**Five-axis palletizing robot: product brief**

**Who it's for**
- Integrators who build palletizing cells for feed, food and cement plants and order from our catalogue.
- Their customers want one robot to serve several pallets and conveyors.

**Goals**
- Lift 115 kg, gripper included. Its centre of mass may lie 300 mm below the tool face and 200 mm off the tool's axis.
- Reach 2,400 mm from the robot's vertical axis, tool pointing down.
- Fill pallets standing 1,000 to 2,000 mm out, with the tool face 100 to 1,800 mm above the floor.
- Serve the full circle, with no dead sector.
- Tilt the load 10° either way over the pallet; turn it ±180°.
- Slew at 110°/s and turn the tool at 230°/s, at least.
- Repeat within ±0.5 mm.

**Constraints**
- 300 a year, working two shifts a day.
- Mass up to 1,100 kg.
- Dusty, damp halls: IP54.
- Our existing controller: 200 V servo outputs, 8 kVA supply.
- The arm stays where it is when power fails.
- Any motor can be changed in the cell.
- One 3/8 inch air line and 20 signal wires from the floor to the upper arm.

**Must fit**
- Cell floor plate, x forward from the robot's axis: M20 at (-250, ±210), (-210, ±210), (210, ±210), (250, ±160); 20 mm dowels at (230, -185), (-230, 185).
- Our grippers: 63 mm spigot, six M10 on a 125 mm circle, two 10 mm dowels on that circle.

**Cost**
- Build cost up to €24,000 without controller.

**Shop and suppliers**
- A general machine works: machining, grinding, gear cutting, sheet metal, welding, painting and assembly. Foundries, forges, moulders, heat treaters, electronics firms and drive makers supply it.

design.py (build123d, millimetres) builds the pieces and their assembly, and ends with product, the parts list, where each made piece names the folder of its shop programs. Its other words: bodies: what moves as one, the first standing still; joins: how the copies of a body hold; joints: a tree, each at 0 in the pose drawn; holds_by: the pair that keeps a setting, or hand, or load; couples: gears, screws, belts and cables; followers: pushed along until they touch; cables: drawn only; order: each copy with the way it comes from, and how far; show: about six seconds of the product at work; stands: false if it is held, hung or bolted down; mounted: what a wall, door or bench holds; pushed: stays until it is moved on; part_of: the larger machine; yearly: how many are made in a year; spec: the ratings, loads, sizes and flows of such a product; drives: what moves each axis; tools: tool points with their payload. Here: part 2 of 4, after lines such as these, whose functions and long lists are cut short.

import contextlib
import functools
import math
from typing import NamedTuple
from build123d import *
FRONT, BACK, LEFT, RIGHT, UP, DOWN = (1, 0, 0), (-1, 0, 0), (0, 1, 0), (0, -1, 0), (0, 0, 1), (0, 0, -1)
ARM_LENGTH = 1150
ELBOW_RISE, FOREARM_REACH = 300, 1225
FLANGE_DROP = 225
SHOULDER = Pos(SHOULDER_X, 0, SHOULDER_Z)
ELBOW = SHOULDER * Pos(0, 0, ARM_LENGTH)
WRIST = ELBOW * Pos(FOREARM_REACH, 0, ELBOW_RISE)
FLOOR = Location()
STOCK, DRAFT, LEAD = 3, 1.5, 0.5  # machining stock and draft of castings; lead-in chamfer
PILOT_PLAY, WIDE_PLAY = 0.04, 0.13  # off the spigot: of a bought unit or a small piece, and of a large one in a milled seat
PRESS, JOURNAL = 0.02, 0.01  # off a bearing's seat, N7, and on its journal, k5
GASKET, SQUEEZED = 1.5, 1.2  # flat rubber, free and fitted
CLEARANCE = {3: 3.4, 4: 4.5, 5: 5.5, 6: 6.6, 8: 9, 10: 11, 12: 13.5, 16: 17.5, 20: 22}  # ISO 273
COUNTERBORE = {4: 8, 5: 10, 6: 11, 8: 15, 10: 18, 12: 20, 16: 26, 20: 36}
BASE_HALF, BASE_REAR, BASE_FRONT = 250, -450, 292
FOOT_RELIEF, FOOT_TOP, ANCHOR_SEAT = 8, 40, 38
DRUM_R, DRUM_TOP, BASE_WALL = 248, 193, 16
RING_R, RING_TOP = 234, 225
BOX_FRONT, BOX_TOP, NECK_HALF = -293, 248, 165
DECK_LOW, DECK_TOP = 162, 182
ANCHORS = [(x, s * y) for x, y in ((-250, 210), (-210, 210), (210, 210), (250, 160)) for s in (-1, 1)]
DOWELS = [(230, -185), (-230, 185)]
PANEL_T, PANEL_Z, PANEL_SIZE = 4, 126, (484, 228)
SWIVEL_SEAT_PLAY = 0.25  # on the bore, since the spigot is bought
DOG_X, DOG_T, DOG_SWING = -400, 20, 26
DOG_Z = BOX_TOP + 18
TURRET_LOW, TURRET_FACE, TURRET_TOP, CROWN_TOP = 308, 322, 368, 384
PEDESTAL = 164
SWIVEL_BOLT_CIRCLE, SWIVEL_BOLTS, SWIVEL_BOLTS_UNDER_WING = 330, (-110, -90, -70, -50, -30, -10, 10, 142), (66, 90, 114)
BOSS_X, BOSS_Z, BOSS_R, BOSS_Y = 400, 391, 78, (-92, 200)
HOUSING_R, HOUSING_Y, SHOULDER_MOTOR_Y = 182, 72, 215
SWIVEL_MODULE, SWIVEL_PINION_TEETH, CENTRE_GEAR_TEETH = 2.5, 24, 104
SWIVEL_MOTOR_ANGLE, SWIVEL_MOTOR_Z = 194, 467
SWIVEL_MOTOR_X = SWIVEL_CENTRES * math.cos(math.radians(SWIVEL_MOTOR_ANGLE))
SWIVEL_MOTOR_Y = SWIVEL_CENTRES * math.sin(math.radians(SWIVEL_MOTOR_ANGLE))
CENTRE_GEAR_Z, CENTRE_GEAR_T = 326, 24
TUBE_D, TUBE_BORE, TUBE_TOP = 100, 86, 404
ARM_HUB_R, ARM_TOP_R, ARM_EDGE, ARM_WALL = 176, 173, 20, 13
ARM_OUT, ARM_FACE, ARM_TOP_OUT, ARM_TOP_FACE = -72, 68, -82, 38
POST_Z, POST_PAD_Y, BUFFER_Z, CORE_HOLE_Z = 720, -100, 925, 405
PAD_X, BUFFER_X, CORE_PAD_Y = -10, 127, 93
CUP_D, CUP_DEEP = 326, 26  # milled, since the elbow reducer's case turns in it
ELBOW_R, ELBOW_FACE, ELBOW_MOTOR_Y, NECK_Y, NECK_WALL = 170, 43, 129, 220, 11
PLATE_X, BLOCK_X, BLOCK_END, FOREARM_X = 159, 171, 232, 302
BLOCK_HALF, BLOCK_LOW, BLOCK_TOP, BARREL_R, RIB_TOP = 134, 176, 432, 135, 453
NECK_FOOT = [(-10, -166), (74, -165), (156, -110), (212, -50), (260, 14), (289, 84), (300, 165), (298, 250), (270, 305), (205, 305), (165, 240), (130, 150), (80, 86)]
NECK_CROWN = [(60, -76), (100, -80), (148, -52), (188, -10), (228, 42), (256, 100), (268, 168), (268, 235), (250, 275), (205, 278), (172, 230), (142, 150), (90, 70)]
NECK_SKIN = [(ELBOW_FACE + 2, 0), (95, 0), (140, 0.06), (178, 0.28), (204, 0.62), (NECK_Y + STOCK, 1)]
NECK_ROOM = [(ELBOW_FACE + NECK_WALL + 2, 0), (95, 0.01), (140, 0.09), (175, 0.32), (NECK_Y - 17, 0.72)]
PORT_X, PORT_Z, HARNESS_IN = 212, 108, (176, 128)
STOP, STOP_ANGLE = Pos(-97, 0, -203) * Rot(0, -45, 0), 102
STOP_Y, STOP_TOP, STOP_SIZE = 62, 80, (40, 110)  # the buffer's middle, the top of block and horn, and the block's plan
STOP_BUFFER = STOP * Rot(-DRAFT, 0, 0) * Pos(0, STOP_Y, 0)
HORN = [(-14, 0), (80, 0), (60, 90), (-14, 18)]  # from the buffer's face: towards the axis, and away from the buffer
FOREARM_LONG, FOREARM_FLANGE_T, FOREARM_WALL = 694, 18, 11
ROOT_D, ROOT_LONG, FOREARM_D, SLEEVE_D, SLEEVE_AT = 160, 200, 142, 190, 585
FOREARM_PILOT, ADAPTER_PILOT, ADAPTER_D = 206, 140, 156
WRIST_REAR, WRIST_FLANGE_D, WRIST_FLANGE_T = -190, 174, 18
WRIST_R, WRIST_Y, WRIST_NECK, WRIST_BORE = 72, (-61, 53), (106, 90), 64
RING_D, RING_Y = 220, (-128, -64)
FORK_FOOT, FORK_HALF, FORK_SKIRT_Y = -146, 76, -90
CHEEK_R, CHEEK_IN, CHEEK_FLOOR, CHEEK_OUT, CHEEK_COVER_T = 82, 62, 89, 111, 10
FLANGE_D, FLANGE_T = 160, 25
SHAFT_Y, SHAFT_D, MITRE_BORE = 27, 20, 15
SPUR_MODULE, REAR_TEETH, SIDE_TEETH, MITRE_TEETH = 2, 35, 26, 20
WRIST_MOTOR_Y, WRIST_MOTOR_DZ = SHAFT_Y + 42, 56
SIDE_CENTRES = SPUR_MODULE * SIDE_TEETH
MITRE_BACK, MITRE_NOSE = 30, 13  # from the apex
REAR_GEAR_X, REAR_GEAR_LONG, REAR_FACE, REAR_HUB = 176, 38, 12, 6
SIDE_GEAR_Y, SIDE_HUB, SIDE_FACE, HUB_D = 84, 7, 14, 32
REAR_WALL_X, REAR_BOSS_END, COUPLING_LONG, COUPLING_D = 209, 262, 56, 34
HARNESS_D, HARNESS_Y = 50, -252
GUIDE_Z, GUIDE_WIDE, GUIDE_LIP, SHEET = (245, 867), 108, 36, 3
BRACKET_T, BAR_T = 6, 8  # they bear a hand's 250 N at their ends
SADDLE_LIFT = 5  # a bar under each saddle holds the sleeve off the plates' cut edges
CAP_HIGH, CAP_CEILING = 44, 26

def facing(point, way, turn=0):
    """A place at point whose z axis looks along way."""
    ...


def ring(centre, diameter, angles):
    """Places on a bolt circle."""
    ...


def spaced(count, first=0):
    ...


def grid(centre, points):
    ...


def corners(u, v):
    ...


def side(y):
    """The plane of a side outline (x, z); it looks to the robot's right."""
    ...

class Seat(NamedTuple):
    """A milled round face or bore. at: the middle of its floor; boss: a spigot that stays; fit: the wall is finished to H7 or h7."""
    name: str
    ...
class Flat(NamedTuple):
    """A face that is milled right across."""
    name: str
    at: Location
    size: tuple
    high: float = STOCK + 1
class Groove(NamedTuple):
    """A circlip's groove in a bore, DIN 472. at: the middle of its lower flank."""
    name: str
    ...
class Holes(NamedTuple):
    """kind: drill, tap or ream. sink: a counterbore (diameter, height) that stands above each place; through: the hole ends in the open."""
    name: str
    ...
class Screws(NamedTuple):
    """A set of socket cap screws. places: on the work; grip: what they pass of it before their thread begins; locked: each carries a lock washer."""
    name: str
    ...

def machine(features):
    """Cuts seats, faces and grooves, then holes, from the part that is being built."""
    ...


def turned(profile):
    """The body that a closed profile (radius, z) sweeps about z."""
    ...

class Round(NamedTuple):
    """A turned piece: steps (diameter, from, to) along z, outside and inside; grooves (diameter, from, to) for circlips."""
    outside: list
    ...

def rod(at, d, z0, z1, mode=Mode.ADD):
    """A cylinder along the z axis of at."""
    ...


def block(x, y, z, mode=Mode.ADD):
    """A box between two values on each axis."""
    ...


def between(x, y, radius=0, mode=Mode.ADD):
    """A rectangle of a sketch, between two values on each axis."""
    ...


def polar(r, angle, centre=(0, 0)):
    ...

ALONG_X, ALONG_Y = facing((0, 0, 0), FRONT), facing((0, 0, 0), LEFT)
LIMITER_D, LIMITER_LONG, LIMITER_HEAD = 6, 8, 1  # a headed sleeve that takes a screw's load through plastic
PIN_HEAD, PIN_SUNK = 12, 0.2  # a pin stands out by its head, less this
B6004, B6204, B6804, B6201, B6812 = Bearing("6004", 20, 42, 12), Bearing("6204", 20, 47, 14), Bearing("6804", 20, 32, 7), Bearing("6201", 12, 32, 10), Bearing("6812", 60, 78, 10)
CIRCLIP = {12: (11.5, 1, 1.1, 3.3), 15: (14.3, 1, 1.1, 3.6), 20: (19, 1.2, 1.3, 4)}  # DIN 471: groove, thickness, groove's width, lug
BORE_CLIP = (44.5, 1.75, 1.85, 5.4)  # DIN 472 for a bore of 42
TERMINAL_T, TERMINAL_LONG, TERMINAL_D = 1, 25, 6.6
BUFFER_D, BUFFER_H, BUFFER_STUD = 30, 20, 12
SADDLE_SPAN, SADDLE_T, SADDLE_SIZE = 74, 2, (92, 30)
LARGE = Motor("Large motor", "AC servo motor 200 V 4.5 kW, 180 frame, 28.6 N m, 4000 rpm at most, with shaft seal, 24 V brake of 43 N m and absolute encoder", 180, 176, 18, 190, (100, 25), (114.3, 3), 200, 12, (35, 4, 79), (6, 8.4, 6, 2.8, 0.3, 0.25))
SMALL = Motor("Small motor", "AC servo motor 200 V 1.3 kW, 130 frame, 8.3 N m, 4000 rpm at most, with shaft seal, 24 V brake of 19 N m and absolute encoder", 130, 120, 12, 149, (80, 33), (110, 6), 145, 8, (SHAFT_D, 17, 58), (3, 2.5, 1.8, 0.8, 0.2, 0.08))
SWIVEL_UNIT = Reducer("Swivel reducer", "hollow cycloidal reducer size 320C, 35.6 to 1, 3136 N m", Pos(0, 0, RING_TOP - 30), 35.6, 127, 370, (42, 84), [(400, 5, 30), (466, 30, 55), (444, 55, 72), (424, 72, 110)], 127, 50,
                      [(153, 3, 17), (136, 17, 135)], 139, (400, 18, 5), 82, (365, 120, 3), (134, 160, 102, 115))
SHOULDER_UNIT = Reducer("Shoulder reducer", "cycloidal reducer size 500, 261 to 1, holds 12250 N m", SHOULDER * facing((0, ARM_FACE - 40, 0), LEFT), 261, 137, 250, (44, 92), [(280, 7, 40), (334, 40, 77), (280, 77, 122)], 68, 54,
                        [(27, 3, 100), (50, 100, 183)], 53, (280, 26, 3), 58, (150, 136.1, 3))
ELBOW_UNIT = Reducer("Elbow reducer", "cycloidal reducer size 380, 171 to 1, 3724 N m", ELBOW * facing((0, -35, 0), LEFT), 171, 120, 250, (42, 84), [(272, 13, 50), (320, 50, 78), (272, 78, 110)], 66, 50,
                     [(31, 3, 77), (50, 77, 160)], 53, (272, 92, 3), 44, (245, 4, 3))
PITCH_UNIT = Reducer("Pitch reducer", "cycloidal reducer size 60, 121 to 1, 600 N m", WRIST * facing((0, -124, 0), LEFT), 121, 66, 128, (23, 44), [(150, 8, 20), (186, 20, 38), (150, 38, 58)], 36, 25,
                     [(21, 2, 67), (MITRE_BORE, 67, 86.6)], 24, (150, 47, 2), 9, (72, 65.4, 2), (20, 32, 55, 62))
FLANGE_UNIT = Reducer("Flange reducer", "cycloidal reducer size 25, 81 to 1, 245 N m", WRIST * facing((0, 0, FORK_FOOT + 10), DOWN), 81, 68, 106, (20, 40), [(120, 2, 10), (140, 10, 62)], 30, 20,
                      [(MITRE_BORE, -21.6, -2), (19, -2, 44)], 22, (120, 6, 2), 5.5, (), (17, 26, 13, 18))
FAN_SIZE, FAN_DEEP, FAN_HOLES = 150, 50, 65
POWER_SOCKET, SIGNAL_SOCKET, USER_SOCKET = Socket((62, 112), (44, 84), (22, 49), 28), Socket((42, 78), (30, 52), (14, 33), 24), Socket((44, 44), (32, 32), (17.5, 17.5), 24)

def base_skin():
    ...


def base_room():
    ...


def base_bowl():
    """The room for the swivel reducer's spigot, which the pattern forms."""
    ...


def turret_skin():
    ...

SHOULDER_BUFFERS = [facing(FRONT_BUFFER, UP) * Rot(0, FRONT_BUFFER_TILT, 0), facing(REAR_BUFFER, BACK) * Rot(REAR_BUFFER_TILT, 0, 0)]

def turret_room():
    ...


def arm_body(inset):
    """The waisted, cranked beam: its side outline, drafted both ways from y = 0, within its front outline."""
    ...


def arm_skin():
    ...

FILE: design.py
@functools.cache
def arm_room():
    elbow = facing((0, 0, ARM_LENGTH), LEFT)
    with BuildPart() as room:
        add(arm_body(ARM_WALL))
        rod(ALONG_Y, 2 * ARM_HUB_R + 4, -100, 120, Mode.SUBTRACT)
        add(turned([(0, 66), (HOUSING_R + 16, 55), (HOUSING_R + 52, 110), (0, 110)]).moved(ALONG_Y), mode=Mode.SUBTRACT)
        rod(elbow, 2 * ARM_TOP_R + 6, -140, 60, Mode.SUBTRACT)
        add(turned([(0, 60), (74, 60), (66, 76), (38, 76), (32, 88), (0, 88)]).moved(facing((PAD_X, 0, POST_Z), RIGHT)))  # the post's pad is cored
        rod(facing((0, 0, BUFFER_Z), FRONT), 24, 103, 140, Mode.SUBTRACT)
        rod(facing((PAD_X, 0, CORE_HOLE_Z), LEFT), 160, 68, 140, Mode.SUBTRACT)
        rod(facing((PAD_X, 0, CORE_HOLE_Z), LEFT), 104, 50, 150)
        add(turned([(0, -52), (120, -52), (130, -42), (132, 22), (137, 28), (137, 110), (0, 110)]).moved(ALONG_Y))
        add(turned([(0, -62), (54, -62), (62, -35 + STOCK), (122, -35 + STOCK), (122, -27), (150, -27), (161, -14), (161, 90), (0, 90)]).moved(elbow))
        with BuildSketch(Plane.XY.offset(ARM_LENGTH - 215)):  # the core's neck into the elbow's cup
            between((-70, 70), (-22, 14), 12)
        extrude(amount=110)
    return room.part


def neck(rows, inset=0):
    """The swelling that joins the elbow's hub to the block; with inset, its hollow."""
    with BuildPart() as swell:
        for y, share in rows:
            with BuildSketch(side(y)):
                with BuildLine():
                    points = [Vector(a) + (Vector(b) - Vector(a)) * share for a, b in zip(NECK_FOOT, NECK_CROWN)]
                    points = [p + Vector(UP).cross(points[(k + 1) % len(points)] - points[k - 1]).normalized() * inset for k, p in enumerate(points)]
                    for run in (points[:9], points[8:]):
                        add(Edge.make_spline(run, parameters=list(range(len(run)))))
                    Line(points[-1], points[0])
                make_face()
        loft()
    return swell.part


@functools.cache
def elbow_skin():
    axis = facing((0, 0, ELBOW_RISE), FRONT)
    with BuildPart() as housing:
        with BuildPart(mode=Mode.ADD) as hub:
            rod(ALONG_Y, 2 * ELBOW_R, ELBOW_FACE - STOCK, ELBOW_MOTOR_Y + STOCK)
            fillet(hub.edges().group_by(Axis.Y)[-1], 20)
        with BuildPart(mode=Mode.ADD) as horn:
            with BuildSketch(Plane(Rot(0, STOP_ANGLE, 0) * STOP_BUFFER * Pos(0, 0, BUFFER_H) * side(0).location)):
                Polygon(*HORN, align=None)
            extrude(amount=STOP_TOP - STOP_Y, both=True)
            fillet(horn.edges(), 4)
        with BuildPart(mode=Mode.ADD) as box:
            with BuildSketch(Plane.YZ.offset(BLOCK_X - STOCK)):
                between((-BLOCK_HALF, BLOCK_HALF), (BLOCK_LOW, BLOCK_TOP), 14)
            extrude(amount=BLOCK_END - BLOCK_X + STOCK)
            fillet(box.edges().group_by(Axis.X)[-1], 10)
        rod(axis, 2 * BARREL_R + 2, BLOCK_X + 24, FOREARM_X + STOCK)
        with BuildPart(mode=Mode.ADD) as chin:  # the web under the block
            with BuildSketch(Plane.YZ.offset(BLOCK_X + 20)):
                Polygon((-70, 200), (60, 96), (60, 200), align=None)
            extrude(amount=90)
            fillet(chin.edges().sort_by(SortBy.LENGTH)[-2:], 18)
        for x in (246, 282):  # pads for the user's equipment
            with BuildSketch(Plane.XY.offset(BLOCK_TOP - 22)):
                between((x - 10, x + 12), (-68, 68), 9)
            extrude(amount=RIB_TOP - BLOCK_TOP + 22)
        with BuildPart(mode=Mode.ADD):
            add(neck(NECK_SKIN))
            add(turned([(0, ELBOW_MOTOR_Y), (128, ELBOW_MOTOR_Y), (146, 240), (0, 240)]).moved(ALONG_Y), mode=Mode.SUBTRACT)
            block((0, BLOCK_X), (0, BLOCK_HALF + 10), (BLOCK_LOW - 14, 400), Mode.SUBTRACT)
    return housing.part


@functools.cache
def elbow_room():
    axis = facing((0, 0, ELBOW_RISE), FRONT)
    with BuildPart() as room:
        add(neck(NECK_ROOM, NECK_WALL + 1))
        rod(ALONG_Y, 2 * ELBOW_R - 4, 0, 260, Mode.SUBTRACT)
        rod(axis, 2 * BARREL_R - 4, 60, 330, Mode.SUBTRACT)
        block((-100, 330), (0, 260), (-200, -52), Mode.SUBTRACT)
        block((60, BLOCK_X + 27), (0, BLOCK_HALF + 21), (BLOCK_LOW - 25, 400), Mode.SUBTRACT)
        rod(facing((0, HARNESS_IN[0], HARNESS_IN[1]), FRONT), 38, 96, 190)
        rod(facing((PORT_X, 0, PORT_Z), RIGHT), 48, -70, 0)
        with BuildSketch(side(NECK_Y + 30)):
            with Locations((PORT_X + 2, PORT_Z + 50)):
                SlotOverall(150, 62, rotation=90)
        extrude(amount=60)
        add(turned([(0, 10), (133, 10), (133, 79), (128, 82), (128, 88), (120, 96), (29, 96), (29, 150), (0, 150)]).moved(ALONG_Y))
        with BuildSketch(Plane(axis).offset(BLOCK_X - 30)) as gear_room:
            with Locations(*[(s * WRIST_MOTOR_Y, s * WRIST_MOTOR_DZ) for s in (-1, 1)]):
                Circle(50)
            with Locations((-72, 64)):  # the corner that has no motor is cored too
                Circle(44)
            Circle(92)
            fillet(gear_room.vertices().filter_by(lambda v: abs(v.Y) > 5), 10)
        extrude(amount=220 - BLOCK_X + 30)
        add(turned([(0, BLOCK_END), (106, BLOCK_END), (106, 268), (100, 274), (100, 340), (0, 340)]).moved(axis))
        with BuildSketch(Plane(axis).offset(REAR_WALL_X - STOCK)):  # the boss for the shafts' bearings
            SlotCenterToCenter(2 * SHAFT_Y, 62)
        extrude(amount=REAR_BOSS_END - REAR_WALL_X + STOCK, mode=Mode.SUBTRACT)
        for way in (-1, 1):  # its bores are cored
            bore = facing((0, way * SHAFT_Y, ELBOW_RISE), FRONT)
            rod(bore, B6004.d - 2 * STOCK, BLOCK_X, REAR_GEAR_X + REAR_GEAR_LONG + B6004.wide - STOCK)
            rod(bore, B6804.d - 2 * STOCK, BLOCK_X, FOREARM_X)
    return room.part


@functools.cache
def forearm_skin():
    with BuildPart() as forearm:
        with BuildSketch(Plane.XY) as outline:
            Polygon((-6, 0), (FOREARM_LONG + STOCK, 0), (FOREARM_LONG + STOCK, SLEEVE_D / 2), (SLEEVE_AT + 8, SLEEVE_D / 2), (SLEEVE_AT, FOREARM_D / 2), (ROOT_LONG + 22, FOREARM_D / 2), (ROOT_LONG, ROOT_D / 2),
                    (FOREARM_FLANGE_T, ROOT_D / 2), (FOREARM_FLANGE_T, BARREL_R), (-STOCK, BARREL_R), (-STOCK, FOREARM_PILOT / 2 + STOCK), (-6, FOREARM_PILOT / 2 + STOCK), align=None)
            fillet(outline.vertices().filter_by(lambda v: 0 < v.X < FOREARM_LONG and 0 < v.Y < BARREL_R), 10)
        revolve(axis=Axis.X)
        with BuildSketch(Plane.XY.offset(40)):  # pad for the user's equipment
            between((29, 159), (1, 63), 8)
        extrude(amount=ROOT_D / 2 + 4 - 40, taper=DRAFT)
    return forearm.part


@functools.cache
def forearm_room():
    r, root = FOREARM_D / 2 - FOREARM_WALL, ROOT_D / 2 - FOREARM_WALL - 2
    return turned([(0, -40), (root, -40), (root, ROOT_LONG - 5), (r, ROOT_LONG + 20), (r, SLEEVE_AT + 10), (SLEEVE_D / 2 - 14, SLEEVE_AT + 26), (SLEEVE_D / 2 - 14, FOREARM_LONG - 46),
                   (ADAPTER_PILOT / 2 - STOCK, FOREARM_LONG - 22), (ADAPTER_PILOT / 2 - STOCK, FOREARM_LONG + 40), (0, FOREARM_LONG + 40)]).moved(ALONG_X)


@functools.cache
def wrist_skin():
    flange = WRIST_REAR + WRIST_FLANGE_T
    with BuildPart() as wrist:
        for x, grow in ((flange - 1, 16), (flange + 18, 6), (flange + 45, 0), (-70, 0), (-20, 0)):
            with BuildSketch(Plane.YZ.offset(x)):
                RectangleRounded(WRIST_NECK[0] + grow / 2 - 1, WRIST_NECK[1] + grow, 30 + grow)
        loft(ruled=True)
        rod(ALONG_X, WRIST_FLANGE_D, WRIST_REAR - 4 - STOCK, flange)
        rod(ALONG_Y, 2 * WRIST_R, WRIST_Y[0] - STOCK, WRIST_Y[1] + STOCK)
    return wrist.part


@functools.cache
def wrist_room():
    with BuildPart() as room:
        rod(ALONG_Y, WRIST_BORE, -100, 90)
        for way in (-1, 1):  # the front stubs' ways
            add(turned([(0, 0), (12, 0), (12, 56), (18, 62), (18, 230), (0, 230)]).moved(facing((0, way * SHAFT_Y, 0), BACK)))
    return room.part


@functools.cache
def fork_skin():
    low = -2 * SIDE_CENTRES
    with BuildPart() as fork:
        with BuildSketch(side(RING_Y[1])):  # the large cheek
            Circle(RING_D / 2)
        extrude(amount=RING_Y[1] - RING_Y[0] + STOCK)
        with BuildPart(mode=Mode.ADD) as skirt:
            with BuildSketch(side(RING_Y[1] - 2)) as outline:
                Polygon((-102, -38), (-FORK_HALF + 2, -108), (-FORK_HALF + 2, FORK_FOOT + 2), (FORK_HALF - 2, FORK_FOOT + 2), (FORK_HALF - 2, -108), (102, -38), align=None)
                fillet(outline.vertices().filter_by(lambda v: abs(v.Y + 108) < 1), 60)
            extrude(amount=RING_Y[1] - 2 - FORK_SKIRT_Y)
            fillet(skirt.faces().sort_by(Axis.Y)[0].edges().filter_by(lambda e: -140 < e.center().Z < -40), 14)
        with BuildSketch(side(FORK_HALF + STOCK)) as bridge:
            Polygon((-FORK_HALF, FORK_FOOT - STOCK), (FORK_HALF, FORK_FOOT - STOCK), (FORK_HALF, -127), (44, -98), (16, low + 28), (-16, low + 28), (-44, -98), (-FORK_HALF, -127), align=None)
            fillet(bridge.vertices().filter_by(lambda v: v.Y > -130), 10)
        extrude(amount=2 * FORK_HALF + STOCK)
        with BuildSketch(side(FORK_SKIRT_Y + 2)):  # the pad for the type plate
            between((-36, 36), (-139, -121), 5)
        extrude(amount=5)
    return fork.part


@functools.cache
def fork_room():
    with BuildPart() as room:
        add(turned([(0, -160), (91, -160), (91, -89), (72, -89), (72, -50), (0, -50)]).moved(ALONG_Y))
        rod(facing((0, 0, -2 * SIDE_CENTRES), LEFT), B6004.d - 2 * STOCK, -58, 110)
        rod(FLOOR, 42, FORK_FOOT - 30, -2 * SIDE_CENTRES + 1)
    return room.part


def cheek_outline(y, inset=0):
    with BuildSketch(side(y)) as outline:
        Polygon(polar(CHEEK_R + 7, 22), polar(CHEEK_R + 7, 68), polar(CHEEK_R + 7, 112), polar(CHEEK_R + 7, 158), polar(CHEEK_R + 7, 202), (-60, FORK_FOOT + 1), (60, FORK_FOOT + 1), polar(CHEEK_R + 7, -22), align=None)
        fillet(outline.vertices().filter_by(lambda v: v.Y > -100), 60)
        fillet(outline.vertices().filter_by(lambda v: v.Y < -140), 16)
        if inset:
            offset(amount=-inset)
    return outline.sketch


@functools.cache
def cheek_skin():
    with BuildPart() as cheek:
        loft([cheek_outline(CHEEK_OUT + STOCK), cheek_outline(FORK_HALF - STOCK, 1)], ruled=True)
        add(turned([(0, CHEEK_IN), (62, CHEEK_IN), (68, FORK_HALF), (0, FORK_HALF)]).moved(ALONG_Y))
    return cheek.part


@functools.cache
def cheek_room():
    with BuildPart() as room:
        with BuildSketch(side(CHEEK_FLOOR - 1)) as pocket:
            Circle(63.5)
            with Locations((0, -1.5 * SIDE_CENTRES + 10)):
                SlotCenterToCenter(SIDE_CENTRES + 20, 61, rotation=90)
            fillet(pocket.vertices().filter_by(lambda v: abs(abs(v.X) - 30.5) < 1 and v.Y > -70), 10)
        extrude(amount=-40, taper=-DRAFT)
        add(turned([(0, 50), (33.5, 50), (35, 100), (0, 100)]).moved(ALONG_Y))
    return room.part


@functools.cache
def cheek_cover_skin():
    with BuildPart() as cover:
        loft([cheek_outline(CHEEK_OUT - STOCK), cheek_outline(CHEEK_OUT + 5, 0.3)], ruled=True)
        loft([cheek_outline(CHEEK_OUT + 5, 14), cheek_outline(CHEEK_OUT + CHEEK_COVER_T, 15)], ruled=True)
    return cover.part


# ======================================================================== Where things sit

FOREARM = ELBOW * Pos(FOREARM_X, 0, ELBOW_RISE)
ADAPTER = FOREARM * facing((FOREARM_LONG, 0, 0), FRONT)
ADAPTER_LONG = FOREARM_REACH + WRIST_REAR - FOREARM_X - FOREARM_LONG
PANEL = facing((BASE_REAR - SQUEEZED, 0, PANEL_Z), BACK, 180)  # its x runs to the robot's right
HATCH_SIZE, HATCH = (268, 180), PANEL * Pos(90, 0, PANEL_T + SQUEEZED)
BOARD_SIZE, BOARD_HOLES, BOARD_LIFT = (90, 56), corners(40, 23), 7
BOARD_IN, BOARD_OUT = (-28, -14), (26, 0)  # the pack's plug, and the encoders'
BOARD = HATCH * Pos(40, 0, -BOARD_LIFT) * Rot(180, 0, 0)
BATTERY = HATCH * Pos(-55, 0, 0) * Rot(180, 0, 90)
PANEL_SOCKETS = [(POWER_SOCKET, PANEL * Pos(-135, -32, PANEL_T)), (SIGNAL_SOCKET, PANEL * Pos(-195, -46, PANEL_T)), (USER_SOCKET, PANEL * Pos(-140, 56, PANEL_T))]
PANEL_AIR = PANEL * Pos(-90, 72, PANEL_T)
TRAY = facing((0, 0, FOOT_RELIEF), DOWN)
DOG = Pos(DOG_X, 0, DOG_Z)
TUBE = Pos(0, 0, DECK_TOP)
GUARD = Pos(0, 0, CROWN_TOP)
GUARD_LIMITERS = ring(GUARD, 132, spaced(3))
CENTRE_GEAR = Pos(0, 0, CENTRE_GEAR_Z)
BOSS_COVER = facing((BOSS_X, BOSS_Y[0], BOSS_Z), RIGHT)
CORE_COVER = SHOULDER * facing((PAD_X, CORE_PAD_Y, CORE_HOLE_Z), LEFT)
POST_LONG, POST_D, SPACER_LONG = 70, 72, 46
POST = SHOULDER * facing((PAD_X, POST_PAD_Y, POST_Z), RIGHT)
SPACER = POST * Pos(0, 0, POST_LONG)
GUIDE = SPACER * Pos(0, 0, SPACER_LONG + BRACKET_T)  # on its outer face
PORT_PLATE = ELBOW * facing((PORT_X + 2, NECK_Y + SQUEEZED, PORT_Z + 50), LEFT, -90)  # its x runs up
ELBOW_SOCKET, ELBOW_AIR = PORT_PLATE * Pos(-38, 0, PANEL_T), PORT_PLATE * Pos(40, 0, PANEL_T)
WINDOW_X, WINDOW_TURN = 58, 45  # the fork swings over its cover's screws, which lie aslant to clear it
WINDOW = WRIST * facing((WINDOW_X, 0, 0), FRONT, WINDOW_TURN)
SMALL_COVER, WINDOW_COVER = ELBOW * facing((PORT_X, ELBOW_FACE + 4, PORT_Z - 26), RIGHT), WINDOW * Pos(0, 0, SQUEEZED)
COVER_R, COVER_SCREW_R = 37.5, 31  # of both
MOTOR_PLATE = ELBOW * facing((BLOCK_X, 0, ELBOW_RISE), BACK, 180)
RING_COVER = WRIST * facing((0, RING_Y[0], 0), RIGHT)
TRUNNION = WRIST * facing((0, WRIST_Y[1] - 3, 0), LEFT)
TOOL_FLANGE = WRIST * facing((0, 0, FLANGE_T - FLANGE_DROP), DOWN)
FLANGE_RECESS = FLANGE_T - FLANGE_DROP - FORK_FOOT - 10 + FLANGE_UNIT.long
BRACKET_Y, ELBOW_BAR_X, ELBOW_BAR_Z = HARNESS_Y - HARNESS_D / 2 + 7, -62, (192, 262)
SLEEVE_LIFT = SADDLE_LIFT + HARNESS_D / 2  # from a plate to the sleeve's middle
FAN_LIFT, FAN_PLATE_HALF = 25, 94
FAN_PLATE_T = 8  # with the fan on it, it rings well above the swivel motor's 67 Hz
SWIVEL_FAN_PLATE = facing((SWIVEL_MOTOR_X - PEDESTAL / 2 - FAN_LIFT, SWIVEL_MOTOR_Y, 600), BACK)
SWIVEL_FAN = SWIVEL_FAN_PLATE * Pos(0, 0, FAN_PLATE_T)
STAND_Y, STAND_HOLE, STAND_HOLE_D = 108, (10, 540), 74
WING_GROMMETS = [at * Pos(0, 0, z) for at, z in zip(ring(FLOOR, SWIVEL_BOLT_CIRCLE, SWIVEL_BOLTS_UNDER_WING[1::-1]), (688, 720))]
WING_GROMMET_LONG, ELBOW_GROMMET_LONG = 40, 44
ELBOW_GROMMET, ELBOW_GROMMET_BORES = ELBOW * facing((102, *HARNESS_IN), FRONT), [(12, -6, -6), (12, 6, 6)]
EARTHS = {"base": facing((BOX_FRONT - BASE_WALL - 4, 158, 120), BACK, -90), "lower arm": GUIDE * Pos(-34, -60, 0) * Rot(0, 0, -90)}
SADDLES = {"turret": [facing((186, BRACKET_Y, 452), LEFT, 55)], "lower arm": grid(GUIDE, [(0, 55), (0, -390)]),
           "upper arm": [ELBOW * facing((-22, HARNESS_Y + SLEEVE_LIFT, 100), RIGHT, 18), ELBOW * facing((ELBOW_BAR_X, -60, sum(ELBOW_BAR_Z) / 2 + 14), BACK, 90)]}


def meshing(driver, teeth, follower, follower_teeth, contact):
    """The follower's place, turned so that a gap meets the driver's tooth, and its turns for one of the driver's."""
    seen = [(at.inverse() * Pos(contact)).position for at in (driver, follower)]
    ways = [(at * Pos(-p.Y, p.X, 0)).position - at.position for at, p in zip((driver, follower), seen)]
    sense = math.copysign(1, ways[0].dot(ways[1]))
    angles = [math.degrees(math.atan2(p.Y, p.X)) for p in seen]
    turn = (angles[1] - (0.5 + sense * angles[0] * teeth / 360) * 360 / follower_teeth) % (360 / follower_teeth)
    return follower * Rot(0, 0, turn), sense * teeth / follower_teeth


def spur_mesh(driver, teeth, follower, follower_teeth):
    return meshing(driver, teeth, follower, follower_teeth, (driver.position + follower.position) / 2)


def mitre_mesh(driver, follower):
    """Both places lie at the apex, and look away from it along their shafts."""
    return meshing(driver, MITRE_TEETH, follower, MITRE_TEETH, (driver * Pos(0, 0, 20)).position + (follower * Pos(0, 0, 20)).position - follower.position)


def mitre_on(shaft):
    return shaft * Pos(0, 0, MITRE_BACK) * Rot(180, 0, 0)


SWIVEL_MOTOR = facing((SWIVEL_MOTOR_X, SWIVEL_MOTOR_Y, SWIVEL_MOTOR_Z), DOWN, 90)
SHOULDER_MOTOR = SHOULDER * facing((0, SHOULDER_MOTOR_Y, 0), RIGHT, 180)
ELBOW_MOTOR = ELBOW * facing((0, ELBOW_MOTOR_Y, 0), RIGHT, 135)
SWIVEL_ROTOR, SWIVEL_GEARING = spur_mesh(CENTRE_GEAR, CENTRE_GEAR_TEETH, SWIVEL_MOTOR, SWIVEL_PINION_TEETH)
PINION_LONG, PINION_FACE, PINION_SINK = 139, 30, 23
PINION_WASHER_T = 12  # it carries the screw's preload across the pinion's bore
SWIVEL_PINION = SWIVEL_ROTOR * Pos(0, 0, LARGE.shaft[1])
PINION_WASHER = SWIVEL_PINION * Pos(0, 0, PINION_LONG - PINION_SINK)


class Train(NamedTuple):
    """One of the two drives that run along the forearm: apex and shaft look back from the wrist and forward from the elbow."""
    name: str
    apex: Location
    shaft: Location
    motor: Location
    rotor: Location
    gearing: float
    flipped: bool

    def gear(self, at, z):
        return at * (Pos(0, 0, z + REAR_GEAR_LONG) * Rot(180, 0, 0) if self.flipped else Pos(0, 0, z))


def train(name, way, sockets):
    apex = WRIST * facing((0, way * SHAFT_Y, 0), BACK)
    shaft = ELBOW * facing((0, way * SHAFT_Y, ELBOW_RISE), FRONT)
    motor = ELBOW * facing((PLATE_X, way * WRIST_MOTOR_Y, ELBOW_RISE + way * WRIST_MOTOR_DZ), FRONT, sockets)
    return Train(name, apex, shaft, motor, *spur_mesh(shaft, REAR_TEETH, motor, REAR_TEETH), way > 0)


PITCH_TRAIN, FLANGE_TRAIN = TRAINS = train("pitch", -1, 180), train("flange", 1, 180)
PITCH_APEX, PITCH_MITRES = mitre_mesh(PITCH_TRAIN.apex, WRIST * facing((0, -SHAFT_Y, 0), RIGHT))
UPPER_APEX, UPPER_MITRES = mitre_mesh(FLANGE_TRAIN.apex, WRIST * facing((0, SHAFT_Y, 0), LEFT))
IDLER, IDLER_GEARING = spur_mesh(UPPER_APEX, SIDE_TEETH, WRIST * facing((0, CHEEK_FLOOR, -SIDE_CENTRES), LEFT), SIDE_TEETH)
LOWER_APEX, LOWER_GEARING = spur_mesh(IDLER, SIDE_TEETH, WRIST * facing((0, 0, -2 * SIDE_CENTRES), LEFT), SIDE_TEETH)
FLANGE_APEX, FLANGE_MITRES = mitre_mesh(LOWER_APEX, WRIST * facing((0, 0, -2 * SIDE_CENTRES), DOWN))
REAR_BEARING = REAR_GEAR_X + REAR_GEAR_LONG
FRONT_BEARING, NOSE_BEARING = -WRIST_REAR - 5 - B6004.wide, 47  # from the apex


# ======================================================================== Screws

def motor_screws(name, m, at, long):
    return Screws(name, m.screw, long, m.flange, ring(at * Pos(0, 0, -m.flange) * Rot(180, 0, 0), m.circle, spaced(4, 45)))


def cover_screws(name, d, long, at, t, points, gasket=0, locked=False):
    """locked: for those that clamp too little to stay tight by their own stretch."""
    return Screws(name, d, long, t + gasket, grid(at * Pos(0, 0, t), points), locked)


def between_cranks(*offsets):
    return [a + o for a in spaced(3, 60) for o in offsets]


def overturned(at, z):
    return at * Pos(0, 0, z) * Rot(180, 0, 0)


SHOULDER_RING = [11.25 * k for k in (*range(2, 15), *range(18, 31))] + [6, 186]
ELBOW_CARRIER = ELBOW_UNIT.at * Rot(0, 0, 30)  # its three screw clusters stand as on the arm's top
CHEEK_RIM = [(74.5, 12), (74.5, -28), (29, 71), (-29, 71), (-74.5, 12), (-74.5, -28), (64, -88), (-64, -88)]

swivel_case_screws = Screws("swivel reducer's case", 12, 45, 25, ring(Pos(0, 0, RING_TOP + 25), 436, spaced(16)))
swivel_carrier_screws = Screws("swivel reducer's carrier", 16, 65, 42, ring(Pos(0, 0, TURRET_FACE + 42), SWIVEL_BOLT_CIRCLE, SWIVEL_BOLTS))
wing_screws = Screws("swivel carrier, under the wing", 16, 70, TURRET_TOP + 2 - TURRET_FACE, ring(Pos(0, 0, TURRET_TOP + 2), SWIVEL_BOLT_CIRCLE, SWIVEL_BOLTS_UNDER_WING))
tube_screws = cover_screws("cable tube", 6, 16, TUBE, 6, [polar(61, a) for a in spaced(4, 45)])
centre_gear_screws = Screws("centre gear", 6, 20, 12, ring(CENTRE_GEAR * Pos(0, 0, 16), 120, spaced(8)))
pinion_screw = Screws("swivel pinion", 10, 70, PINION_LONG + LARGE.shaft[1] - PINION_SINK + PINION_WASHER_T - LARGE.shaft[2], [PINION_WASHER * Pos(0, 0, PINION_WASHER_T)])
swivel_motor_screws = motor_screws("swivel motor", LARGE, SWIVEL_MOTOR, 35)
guard_screws = Screws("cable guard", 4, 16, LIMITER_LONG + LIMITER_HEAD, [at * Pos(0, 0, LIMITER_LONG + LIMITER_HEAD) for at in GUARD_LIMITERS])
shoulder_carrier_screws = Screws("shoulder reducer's carrier", 16, 55, 32, ring(SHOULDER_UNIT.at * Pos(0, 0, SHOULDER_UNIT.long + 32), 205, spaced(12)))
shoulder_motor_screws = motor_screws("shoulder motor", LARGE, SHOULDER_MOTOR, 35)
shoulder_case_screws = Screws("shoulder reducer's case", 12, 130, 110, ring(SHOULDER * facing((0, ARM_FACE - 110, 0), RIGHT), 308, SHOULDER_RING))
shoulder_input_screw, elbow_input_screw = (Screws("reducer's input", 10, long, r.shaft[-1][2] - r.shaft[0][1] - LARGE.shaft[2] + LARGE.shaft[1], [overturned(r.at, r.shaft[0][1])]) for r, long in ((SHOULDER_UNIT, 120), (ELBOW_UNIT, 100)))
elbow_carrier_screws = Screws("elbow reducer's carrier", 12, 50, 30, [*ring(overturned(ELBOW_CARRIER, -30), 210, between_cranks(-22.5, -7.5, 7.5, 22.5)), *ring(overturned(ELBOW_CARRIER, -30), 164, between_cranks(-10, 10))])
elbow_case_screws = Screws("elbow reducer's case", 12, 45, 28, ring(overturned(ELBOW_UNIT.at, 50), 296, spaced(16, 11.25)))
elbow_motor_screws = motor_screws("elbow motor", LARGE, ELBOW_MOTOR, 35)
plate_screws = cover_screws("motor plate", 8, 25, MOTOR_PLATE, BLOCK_X - PLATE_X, [(s * u, s * v) for s in (-1, 1) for u, v in ((120, 30), (118, 112), (22, 112))])
wrist_motor_screws = Screws("wrist motors", SMALL.screw, 20, SMALL.flange, [p for t in TRAINS for p in motor_screws("", SMALL, t.motor, 20).places])
forearm_screws = cover_screws("forearm", 12, 40, FOREARM * ALONG_X, FOREARM_FLANGE_T, [polar(118, a) for a in spaced(16, 11.25)])
adapter_screws = cover_screws("wrist adapter", 8, 30, ADAPTER, 14, [polar(86, a) for a in spaced(16, 11.25)])
wrist_screws = cover_screws("wrist body", 10, 35, WRIST * facing((WRIST_REAR, 0, 0), FRONT), WRIST_FLANGE_T, [polar(69, a) for a in spaced(8, 22.5)])
PITCH_CARRIER = PITCH_UNIT.at * Rot(0, 0, 60)
pitch_carrier_screws = Screws("pitch reducer's carrier", 10, 75, PITCH_UNIT.long - 11, ring(overturned(PITCH_CARRIER, 11), 96, between_cranks(-12.5, 12.5)))
pitch_case_screws = Screws("pitch reducer's case", 8, 30, 18, ring(overturned(PITCH_UNIT.at, 20), 168, spaced(12, 15)))
ring_cover_screws = cover_screws("large cheek's cover", 5, 12, RING_COVER, 3, [polar(102, a) for a in (-20, 62, 82, 160, 200, 250)], locked=True)
trunnion_screws = cover_screws("trunnion", 6, 16, TRUNNION, 3.5, [polar(46, a) for a in spaced(4, 45)], locked=True)
cheek_screws = Screws("small cheek", 8, 40, 26, grid(WRIST * facing((0, FORK_HALF + 26, 0), LEFT), [(s * u, v) for s in (-1, 1) for u, v in ((43, 110), (45, 132))]))
cheek_cover_screws = cover_screws("small cheek's cover", 5, 16, WRIST * facing((0, CHEEK_OUT, 0), LEFT), 5, [(u, -v) for u, v in CHEEK_RIM])
flange_case_screws = cover_screws("flange reducer's case", 10, 25, WRIST * facing((0, 0, FORK_FOOT), DOWN), 12, corners(62, 62))
tool_flange_screws = cover_screws("tool flange", 10, 25, TOOL_FLANGE * Pos(0, 0, FLANGE_RECESS), 10, [polar(42, a) for a in (30, 150, 210, 330)])
small_cover_screws = cover_screws("round cover", 5, 12, SMALL_COVER, 2, [(-COVER_SCREW_R, 0), (COVER_SCREW_R, 0)], locked=True)
window_screws = cover_screws("window's cover", 5, 16, WINDOW_COVER, SHEET, [polar(COVER_SCREW_R, a) for a in spaced(4)], SQUEEZED, locked=True)  # four keep its gasket pressed all round
boss_cover_screws, core_cover_screws = (cover_screws("round cover", 8, 16, at, SHEET, [polar(64, a) for a in spaced(3, 60)], locked=True) for at in (BOSS_COVER, CORE_COVER))
port_screws = cover_screws("port plate", 5, 12, PORT_PLATE, PANEL_T, [(-86, 0), (86, 0), (0, -41), (0, 41)], SQUEEZED)
panel_screws = cover_screws("connector panel", 6, 16, PANEL, PANEL_T, [*corners(232, 103), *corners(90, 105), (-233, 0), (233, 0)], SQUEEZED)
hatch_screws = cover_screws("battery hatch", 4, 10, HATCH, PANEL_T, [*corners(126, 78), *corners(64, 83), (0, -83), (0, 83), (-127, 0), (127, 0)], SQUEEZED)
panel_socket_screws = Screws("sockets", 4, 8, 4, [p for s, at in PANEL_SOCKETS for p in grid(at * Pos(0, 0, 4), corners(*s.holes))])
elbow_socket_screws = cover_screws("user socket", 4, 8, ELBOW_SOCKET, 4, corners(*USER_SOCKET.holes))
board_screws = Screws("battery board", 3, 12, 1.6 + BOARD_LIFT, grid(BOARD * Pos(0, 0, 1.6), BOARD_HOLES))
battery_screws = cover_screws("battery pack", 4, 8, BATTERY, 4, [(-38, 0), (38, 0)])
tray_screws = cover_screws("cable tray", 4, 10, TRAY, 2, corners(231, 58), locked=True)
dog_screw = Screws("swing dog", 12, 45, DOG_T + 3, [DOG * Pos(0, 0, DOG_T + 3)])
post_screws = cover_screws("harness post", 8, 25, POST, 12, [polar(49, a) for a in spaced(6)])
guide_screws = Screws("harness guide", 8, 65, SPACER_LONG + BRACKET_T, grid(GUIDE, [(-22, 0), (22, 0)]))
bracket_screws = cover_screws("harness bracket", 8, 20, Pos(0, 0, TURRET_TOP), BRACKET_T, [(30, -208), (150, -204)], locked=True)
stand_screws = cover_screws("cable stand", 6, 16, GUARD, BRACKET_T, [(-30, 86), (60, 86)])
bar_screws = cover_screws("elbow's harness bar", 8, 20, ELBOW * facing((0, ELBOW_MOTOR_Y + STOCK, 0), LEFT), BAR_T, [polar(139, -a) for a in (101, 113)])
fan_plate_screws = cover_screws("swivel fan's plate", 8, 45, SWIVEL_FAN_PLATE * Pos(0, 0, -FAN_LIFT), FAN_LIFT + FAN_PLATE_T, [(u, v) for u in (-52, 52) for v in (148, 205)])

fan_screws = cover_screws("fan", 4, 10, SWIVEL_FAN, 5, corners(FAN_HOLES, FAN_HOLES))
earth_screws = {body: cover_screws("earth", 6, 10, at, TERMINAL_T, [(0, 0)], locked=True) for body, at in EARTHS.items()}
saddle_screws = {body: Screws("saddles", 6, 12, SADDLE_LIFT + SADDLE_T, [p for at in places for p in grid(at * Pos(0, 0, SADDLE_LIFT + SADDLE_T), [(-SADDLE_SPAN / 2, 0), (SADDLE_SPAN / 2, 0)])]) for body, places in SADDLES.items()}

PLUGS = {"Turret": [facing((SWIVEL_MOTOR_X - 30, SWIVEL_MOTOR_Y - PEDESTAL / 2, 410), RIGHT)],
         "Lower arm": [SHOULDER * facing((-95, ARM_OUT, -30), RIGHT), ELBOW * facing((-30, ARM_TOP_OUT, -25), RIGHT)],
         "Elbow housing": [ELBOW * facing((196, -BLOCK_HALF, 372), RIGHT)],
         "Ring cover": [RING_COVER * Pos(20, -68, 13)],
         "Cheek cover": [WRIST * facing((0, CHEEK_OUT + CHEEK_COVER_T, 45), LEFT)]}
# Each reducer is greased at one port and lets out at another; the flange reducer has both in the fork. A sunk port's place, the length of its way, and its thread
OUTLETS = {"Base": [(Rot(0, 0, 78.75) * Pos(RING_R + 1.5, 0, 206) * Rot(0, 70, 0), 46, 10)], "Turret": [(SHOULDER * Rot(0, 15, 0) * Pos(0, 178, HOUSING_R + 1), 156, 16)],
           "Elbow housing": [(ELBOW * facing((-78, ELBOW_MOTOR_Y + 1, -78), LEFT), 36, 10)], "Wrist body": [(WRIST * Pos(0, 0, WRIST_R), 42, 10)],
           "Fork": [(WRIST * Rot(0, 0, a) * Pos(61, 0, -112) * Rot(0, 42, 0), 37, 10) for a in spaced(2)]}
FINE_PITCH = {10: 1, 16: 1.5}
# A pilot or a round dowel locates each of these joints, and one diamond pin, free along the line to it, clocks it
DOWEL_D, PITCH_PIN_D = 8, 12
PITCH_PIN = PITCH_CARRIER * Pos(52, 0, PITCH_UNIT.long)
FLANGE_PIN = FLANGE_UNIT.at * Rot(0, 0, 90) * Pos(24, 0, FLANGE_UNIT.long)
PLATE_DOWEL, PLATE_PIN = ring(MOTOR_PLATE, 300, spaced(2, 132))  # the motors' flanges shut them in
ELBOW_BUFFERS = [SHOULDER * facing((BUFFER_X, 0, BUFFER_Z), FRONT), ELBOW * STOP_BUFFER]


def seen(frame, places):
    return [frame.inverse() * p for p in places]


def plug_holes(piece, frame, walls):
    """M10 x 1 for the grease plugs, and on into the gear room."""
    holes = []
    for at, wall in zip(seen(frame, PLUGS[piece]), walls):
        holes += [Holes("grease plug", [at], 10, wall, "tap", (), True, 1)] if wall <= 24 else [Holes("grease plug", [at], 10, 11, "tap", (), False, 1), Holes("grease way", [at], 8, wall, through=True)]
    return holes


def outlet_holes(piece, frame):
    holes = []
    for at, way, d in OUTLETS[piece]:
        holes += [Holes("grease outlet", seen(frame, [at]), d, d + 4, "tap", (), False, FINE_PITCH[d]), Holes("grease outlet", seen(frame, [at]), round(0.75 * d), way, through=True)]
    return holes


def pin_hole(frame, at, d, deep=0):
    """For the shank, unless deep is given."""
    return Holes("diamond pin", seen(frame, [at]), d, deep or d + PIN_SUNK, "ream")


def buffer_threads(*places):
    return Holes("buffer", list(places), 8, BUFFER_STUD + 3, "tap")


# ======================================================================== Machined castings

BASE_CUTS = [
    Flat("feet", facing((-16, 0, 0), DOWN), (630, 2 * BASE_HALF + 8)),
    Holes("anchor bolts", grid(Pos(0, 0, ANCHOR_SEAT), ANCHORS), CLEARANCE[20], ANCHOR_SEAT, "drill", (COUNTERBORE[20], 3), True),
    Holes("dowels", grid(Pos(0, 0, FOOT_TOP), DOWELS), 20, FOOT_TOP, "ream", (), True),
    Seat("reducer's face", Pos(0, 0, RING_TOP), 2 * RING_R + 4, STOCK + 1),
    Seat("reducer's pilot", Pos(0, 0, RING_TOP - 28), 400 + SWIVEL_SEAT_PLAY, 28, True),
    Seat("cable tube's face", TUBE, 146, STOCK + 1),
    Seat("cable tube's pilot", Pos(0, 0, DECK_LOW - 1), TUBE_D, DECK_TOP - DECK_LOW + 1, True),
    Seat("swing dog's face", DOG, 56, STOCK + 1),
    Flat("panel's face", facing((BASE_REAR, 0, 128), BACK), (2 * BASE_HALF + 8, 250)),
    swivel_case_screws.tapped(FLOOR), tube_screws.tapped(FLOOR), dog_screw.tapped(FLOOR, DOG_Z - BOX_TOP + 26), panel_screws.tapped(FLOOR), tray_screws.tapped(FLOOR),
    earth_screws["base"].tapped(FLOOR), *outlet_holes("Base", FLOOR),
]
TURRET_CUTS = [
    Seat("swivel carrier's pilot", facing((0, 0, TURRET_FACE), DOWN), SWIVEL_UNIT.carrier, TURRET_FACE - TURRET_LOW, True),
    Seat("swivel motor's face", Pos(SWIVEL_MOTOR.position), 232, STOCK + 1),
    Seat("swivel motor's pilot", Pos(SWIVEL_MOTOR.position) * Pos(0, 0, -25), LARGE.pilot[0], 25, True),
    Seat("tube seal", Pos(0, 0, CROWN_TOP - 12), 120, 12, True),
    Seat("shoulder carrier's pilot", overturned(SHOULDER_UNIT.at, SHOULDER_UNIT.long), SHOULDER_UNIT.carrier, 9, True),
    Seat("boss cover's face", BOSS_COVER, 2 * BOSS_R + 2, STOCK + 1),
    Seat("shoulder motor's face", overturned(SHOULDER_MOTOR, 0), 290, 14),
    Seat("shoulder motor's pilot", overturned(SHOULDER_MOTOR, 5), LARGE.pilot[0], 5, True),
    Seat("shoulder input seal", overturned(SHOULDER_MOTOR, 19), 72, 14, True),
    swivel_carrier_screws.clear(FLOOR, 21), wing_screws.clear(FLOOR), shoulder_carrier_screws.clear(FLOOR, 18),
    swivel_motor_screws.tapped(FLOOR), shoulder_motor_screws.tapped(FLOOR), guard_screws.tapped(FLOOR), boss_cover_screws.tapped(FLOOR), bracket_screws.tapped(FLOOR), stand_screws.tapped(FLOOR),
    fan_plate_screws.tapped(FLOOR), *plug_holes("Turret", FLOOR, (26,)), *outlet_holes("Turret", FLOOR), buffer_threads(*SHOULDER_BUFFERS),
]
ARM_CUTS = [
    Seat("shoulder reducer's face", facing((0, ARM_FACE, 0), LEFT), 2 * HOUSING_R + 12, STOCK + 1),
    Seat("shoulder reducer's pilot", facing((0, ARM_FACE - 37, 0), LEFT), 280, 37, True),
    Seat("elbow reducer's room", facing((0, ARM_TOP_FACE - CUP_DEEP, ARM_LENGTH), LEFT), CUP_D, CUP_DEEP + 1),
    Seat("elbow carrier's pilot", SHOULDER.inverse() * ELBOW_UNIT.at, ELBOW_UNIT.carrier, 8, True),
    Seat("core cover's face", SHOULDER.inverse() * CORE_COVER, 172, STOCK + 1),
    Seat("post's face", SHOULDER.inverse() * POST, 154, STOCK + 1),
    shoulder_case_screws.clear(SHOULDER, 34), elbow_carrier_screws.clear(SHOULDER, 32), core_cover_screws.tapped(SHOULDER), post_screws.tapped(SHOULDER),
    *plug_holes("Lower arm", SHOULDER, (20, 20)), buffer_threads(*seen(SHOULDER, ELBOW_BUFFERS)),
]


def bearing_clip(at):
    """The groove over a 6004 whose seat's floor is at."""
    return Groove("circlip", at * Pos(0, 0, B6004.wide), BORE_CLIP[0], BORE_CLIP[2], B6004.d)


REAR_SEATS = [overturned(ELBOW.inverse() * t.shaft, REAR_BEARING + B6004.wide) for t in TRAINS]
FRONT_SEATS = [WRIST.inverse() * t.apex * Pos(0, 0, FRONT_BEARING) for t in TRAINS]
ELBOW_CUTS = [
    Seat("reducer's face", facing((0, ELBOW_FACE, 0), RIGHT), 324, STOCK + 1),
    Seat("reducer's pilot", facing((0, ELBOW_FACE + 35, 0), RIGHT), 272, 35, True),
    Seat("round cover's face", ELBOW.inverse() * SMALL_COVER, 78, 24),
    Seat("elbow motor's face", facing((0, ELBOW_MOTOR_Y, 0), LEFT), 250, STOCK + 1),
    Seat("elbow motor's pilot", facing((0, ELBOW_MOTOR_Y - 5, 0), LEFT), LARGE.pilot[0], 5, True),
    Seat("input seal", facing((0, ELBOW_MOTOR_Y - 19, 0), LEFT), 72, 14, True),
    Flat("port plate's face", facing((170, NECK_Y, 105), LEFT), (290, 420)),
    Flat("motor plate's face", facing((BLOCK_X, 0, (BLOCK_LOW + BLOCK_TOP) / 2), BACK), (2 * BLOCK_HALF + 8, BLOCK_TOP - BLOCK_LOW + 8)),
    Seat("bearing boss's face", facing((REAR_WALL_X, 0, ELBOW_RISE), BACK), 2 * SHAFT_Y + 66, STOCK + 1),
    *[f for at in REAR_SEATS for f in (Seat("bearing 6804", at * Pos(0, 0, REAR_BEARING + B6004.wide - REAR_BOSS_END - 1), B6804.d, REAR_BOSS_END + 1 - REAR_BEARING - B6004.wide, True),
                                      Seat("bearing 6004", at, B6004.d, REAR_BEARING + B6004.wide - REAR_WALL_X, True), bearing_clip(at))],
    Seat("forearm's face", facing((FOREARM_X, 0, ELBOW_RISE), FRONT), 2 * BARREL_R + 8, STOCK + 1),
    Seat("forearm's pilot", facing((FOREARM_X - 8, 0, ELBOW_RISE), FRONT), FOREARM_PILOT, 8, True),
    elbow_case_screws.tapped(ELBOW), elbow_motor_screws.tapped(ELBOW), plate_screws.tapped(ELBOW), forearm_screws.tapped(ELBOW), port_screws.tapped(ELBOW), bar_screws.tapped(ELBOW), small_cover_screws.tapped(ELBOW, NECK_WALL - 2),
    Holes("dowels", seen(ELBOW, [PLATE_DOWEL, PLATE_PIN]), DOWEL_D, DOWEL_D + PIN_SUNK, "ream"), *plug_holes("Elbow housing", ELBOW, (21,)), *outlet_holes("Elbow housing", ELBOW),
    Holes("user's equipment", grid(Pos(0, 0, RIB_TOP), [(x, y) for x in (247, 283) for y in (-56, 56)]), 8, 12, "tap"),
]
FOREARM_CUTS = [
    Seat("rear face and spigot", facing((0, 0, 0), BACK), 2 * BARREL_R + 4, 6, True, FOREARM_PILOT - WIDE_PLAY),
    Seat("front face", facing((FOREARM_LONG, 0, 0), FRONT), SLEEVE_D + 4, STOCK + 1),
    Seat("adapter's pilot", facing((FOREARM_LONG - 7, 0, 0), FRONT), ADAPTER_PILOT, 7, True),
    forearm_screws.clear(FOREARM), adapter_screws.tapped(FOREARM), Holes("user's equipment", grid(Pos(94, 42, ROOT_D / 2 + 4), corners(44, 10)), 6, 8, "tap"),
]
WRIST_CUTS = [
    Seat("rear face", facing((WRIST_REAR - 4, 0, 0), BACK), WRIST_FLANGE_D + 4, STOCK + 1),
    Seat("adapter's pilot", facing((WRIST_REAR, 0, 0), BACK), ADAPTER_D, 4, True),
    *[f for at in FRONT_SEATS for f in (Seat("bearing 6004", at, B6004.d, -WRIST_REAR - FRONT_BEARING, True), bearing_clip(at),
                                       Seat("bearing 6804", at * Pos(0, 0, NOSE_BEARING - 1 - FRONT_BEARING), B6804.d, FRONT_BEARING - NOSE_BEARING + 1, True),
                                       Seat("mitre gear's hub", at * Pos(0, 0, 24 - FRONT_BEARING), 30, NOSE_BEARING - 24))],
    Seat("reducer's side", facing((0, WRIST_Y[0], 0), RIGHT), 2 * WRIST_R + 2, STOCK + 1),
    Seat("pitch carrier's pilot", facing((0, WRIST_Y[0] + 3, 0), RIGHT), PITCH_UNIT.carrier, 3, True),
    Seat("trunnion's side", facing((0, WRIST_Y[1], 0), LEFT), 2 * WRIST_R + 2, STOCK + 1),
    Seat("trunnion's pilot", WRIST.inverse() * TRUNNION, 110, 3, True),
    Seat("round cover's face", WRIST.inverse() * WINDOW, 78, WRIST_R - WINDOW_X + 1),
    Seat("window", facing((16, 0, 0), FRONT), 48, WINDOW_X - 16),
    wrist_screws.clear(WRIST), pitch_carrier_screws.tapped(WRIST), trunnion_screws.tapped(WRIST), window_screws.tapped(WRIST), pin_hole(WRIST, overturned(PITCH_PIN, 0), PITCH_PIN_D),
    *outlet_holes("Wrist body", WRIST),
]
LOWER_AXIS = facing((0, 0, -2 * SIDE_CENTRES), LEFT)
FORK_CUTS = [
    Seat("cover's face", WRIST.inverse() * RING_COVER, RING_D + 4, STOCK + 1),
    Seat("pitch reducer's face", overturned(WRIST.inverse() * PITCH_UNIT.at, 38), 188, 42, True),
    Seat("pitch reducer's pilot", facing((0, RING_Y[1] + 1, 0), RIGHT), 150, 23, True),
    Flat("cheek's face", facing((0, FORK_HALF, -112), LEFT), (2 * FORK_HALF + 8, 84)),
    Seat("bearing 6004", LOWER_AXIS * Pos(0, 0, 6), B6004.d, SIDE_GEAR_Y - B6204.wide - 6, True),
    Seat("bearing 6204", LOWER_AXIS * Pos(0, 0, SIDE_GEAR_Y - B6204.wide), B6204.d, FORK_HALF - SIDE_GEAR_Y + B6204.wide, True),
    Flat("flange reducer's face", facing((0, 0, FORK_FOOT), DOWN), (2 * FORK_HALF + 8, 2 * FORK_HALF + 8)),
    Seat("flange reducer's pilot", facing((0, 0, FORK_FOOT + 11), DOWN), 120, 11, True),
    Seat("mitre gears' room", facing((0, 0, -2 * SIDE_CENTRES + 4), DOWN), 48, 36),
    pitch_case_screws.tapped(WRIST), ring_cover_screws.tapped(WRIST), cheek_screws.tapped(WRIST), flange_case_screws.tapped(WRIST), *outlet_holes("Fork", WRIST),
]
CHEEK_CUTS = [
    Seat("fork's face", facing((0, FORK_HALF, -2 * SIDE_CENTRES - 44), RIGHT), 154, STOCK + 1),
    Seat("bearing 6812", facing((0, 79, 0), RIGHT), B6812.d, 79 - CHEEK_IN, True),  # it floats here: the pitch reducer's bearings locate the fork
    Seat("bearing 6204", overturned(LOWER_AXIS, SIDE_GEAR_Y), B6204.d, SIDE_GEAR_Y - FORK_HALF, True),
    Seat("gear's hub", overturned(LOWER_AXIS, CHEEK_FLOOR), 38, CHEEK_FLOOR - SIDE_GEAR_Y),
    Flat("cover's face", facing((0, CHEEK_OUT, -30), LEFT), (2 * CHEEK_R + 8, 240)),
    Holes("idler's pin", [facing((0, CHEEK_FLOOR - 1, -SIDE_CENTRES), LEFT)], 12, CHEEK_FLOOR - 1 - CHEEK_IN, "ream", (), True),
    cheek_screws.clear(WRIST, 9), cheek_cover_screws.tapped(WRIST),
]
CHEEK_COVER_CUTS = [Flat("joint face", facing((0, CHEEK_OUT, -30), RIGHT), (2 * CHEEK_R + 8, 240)), cheek_cover_screws.clear(WRIST), *plug_holes("Cheek cover", WRIST, (CHEEK_COVER_T,))]


def casting(skin, rooms, cuts):
    with BuildPart() as piece:
        add(skin)
        for room in rooms:
            add(room, mode=Mode.SUBTRACT)
        machine(cuts)
    return piece.part


def make_base():
    return casting(base_skin(), (base_room(), base_bowl()), BASE_CUTS)


def make_turret():
    return casting(turret_skin(), (turret_room(),), TURRET_CUTS)


def make_lower_arm():
    return casting(arm_skin(), (arm_room(),), ARM_CUTS)


def make_elbow_housing():
    return casting(elbow_skin(), (elbow_room(),), ELBOW_CUTS)


def make_forearm():
    return casting(forearm_skin(), (forearm_room(),), FOREARM_CUTS)


def make_wrist_body():
    return casting(wrist_skin(), (wrist_room(),), WRIST_CUTS)


def make_fork():
    return casting(fork_skin(), (fork_room(),), FORK_CUTS)


def make_cheek():
    return casting(cheek_skin(), (cheek_room(),), CHEEK_CUTS)


def make_cheek_cover():
    return casting(cheek_cover_skin(), (), CHEEK_COVER_CUTS)


# ======================================================================== Turned pieces

def lathe_piece(shape, cuts=()):
    with BuildPart() as piece:
        add(shape.body())
        machine(cuts)
    return piece.part


def clip_groove(shaft, z, way=1):
    """The groove for a circlip that bears at z and lies on that side of it."""
    return (CIRCLIP[shaft][0], *sorted((z, z + way * CIRCLIP[shaft][2])))


TUBE_RING, COVER_RING = (95, -10, 3), (183, -4, 3)  # O-rings: bore, place, cord


def ring_groove(bore, z, cord):
    wide = cord + 1.15
    return bore, z - wide / 2, z + wide / 2


CABLE_TUBE = Round([(TUBE_D - PILOT_PLAY, DECK_LOW + 2 - DECK_TOP, 0), (140, 0, 6), (TUBE_D, 6, TUBE_TOP - DECK_TOP, 2)], [(TUBE_BORE, DECK_LOW + 2 - DECK_TOP, TUBE_TOP - DECK_TOP, 3)], [ring_groove(*TUBE_RING)])
CABLE_TUBE_CUTS = [tube_screws.clear(TUBE)]
CABLE_GUARD = Round([(146, 0, 14, 2), (116, 14, CAP_HIGH, 4)], [(TUBE_D + 2, 0, CAP_CEILING), (HARNESS_D, CAP_CEILING, CAP_HIGH, 3)], lead=1)  # roofs the tube, and holds the sleeve's end
CABLE_GUARD_CUTS = [Holes("limiters", [at * Pos(0, 0, LIMITER_LONG) for at in seen(GUARD, GUARD_LIMITERS)], LIMITER_D + 0.2, LIMITER_LONG, "drill", (COUNTERBORE[4], 6), True)]
DOG_BUSH = Round([(25, 0, DOG_T + 0.3), (40, DOG_T + 0.3, DOG_T + 3)], [(13, 0, DOG_T + 3)])
HARNESS_POST = Round([(120, 0, 12, 2), (POST_D, 12, POST_LONG)])
HARNESS_POST_CUTS = [post_screws.clear(POST), guide_screws.tapped(POST)]
POST_SPACER = Round([(64, 0, SPACER_LONG)], [(20, 0, SPACER_LONG)])
POST_SPACER_CUTS = [guide_screws.clear(SPACER, skip=BRACKET_T)]
WRIST_ADAPTER = Round([(ADAPTER_PILOT - WIDE_PLAY, -5, 0), (SLEEVE_D - 2, 0, 14, 1), (ADAPTER_D - WIDE_PLAY, 14, ADAPTER_LONG)], [(104, -5, ADAPTER_LONG)])
WRIST_ADAPTER_CUTS = [adapter_screws.clear(ADAPTER), wrist_screws.tapped(ADAPTER)]
RING_COVER_SHAPE = Round([(188 - WIDE_PLAY, -8, 0), (RING_D, 0, 7, 1), (184, 7, 13, 5)], [(170, -8, 4), (0, 4, 13)], [ring_groove(*COVER_RING)])
RING_COVER_CUTS = [ring_cover_screws.clear(RING_COVER, 4), *plug_holes("Ring cover", RING_COVER, (9,))]
TRUNNION_SHAPE = Round([(110 - WIDE_PLAY, 0, 10), (65, 10, 18), (B6812.bore + JOURNAL, 18, 34)], [(B6004.d - PRESS, 0, 19), (37, 19, 22), (B6004.d - PRESS, 22, 34)])
TRUNNION_CUTS = [trunnion_screws.clear(TRUNNION, 6.5)]
TOOL_FLANGE_SHAPE = Round([(FLANGE_D, 0, FLANGE_T, 1)], [(FLANGE_UNIT.carrier, 0, FLANGE_RECESS), (0, FLANGE_RECESS, FLANGE_T - 8), (63, FLANGE_T - 8, FLANGE_T)])  # ISO 9409-1 kind: 160 h6, 63 H7
TOOL_FACE = Pos(0, 0, FLANGE_T)
TOOL_FLANGE_CUTS = [tool_flange_screws.clear(TOOL_FLANGE, FLANGE_T - FLANGE_RECESS - 10), Holes("tool, circle 92", ring(TOOL_FACE, 92, spaced(6)), 10, 14, "tap"), Holes("tool, circle 125", ring(TOOL_FACE, 125, spaced(6)), 10, 14, "tap"),
                    Holes("tool's dowels", ring(TOOL_FACE, 125, (90, 270)), 10, 8, "ream"), Holes("tool's dowels", ring(TOOL_FACE, 92, (90, 270)), 9, 8, "ream"), pin_hole(TOOL_FLANGE, overturned(FLANGE_PIN, 0), DOWEL_D)]
COLLAR_D = 25  # bright bar
MITRE_END = MITRE_NOSE - 2.6
MITRE_KEY, SIDE_KEY = (MITRE_NOSE + MITRE_BACK) / 2, SIDE_GEAR_Y + (SIDE_HUB + SIDE_FACE) / 2
SIDE_GEAR_END = SIDE_GEAR_Y + SIDE_HUB + SIDE_FACE
REAR_STUB_END, FRONT_STUB_END = REAR_BOSS_END + 30, -WRIST_REAR + 30
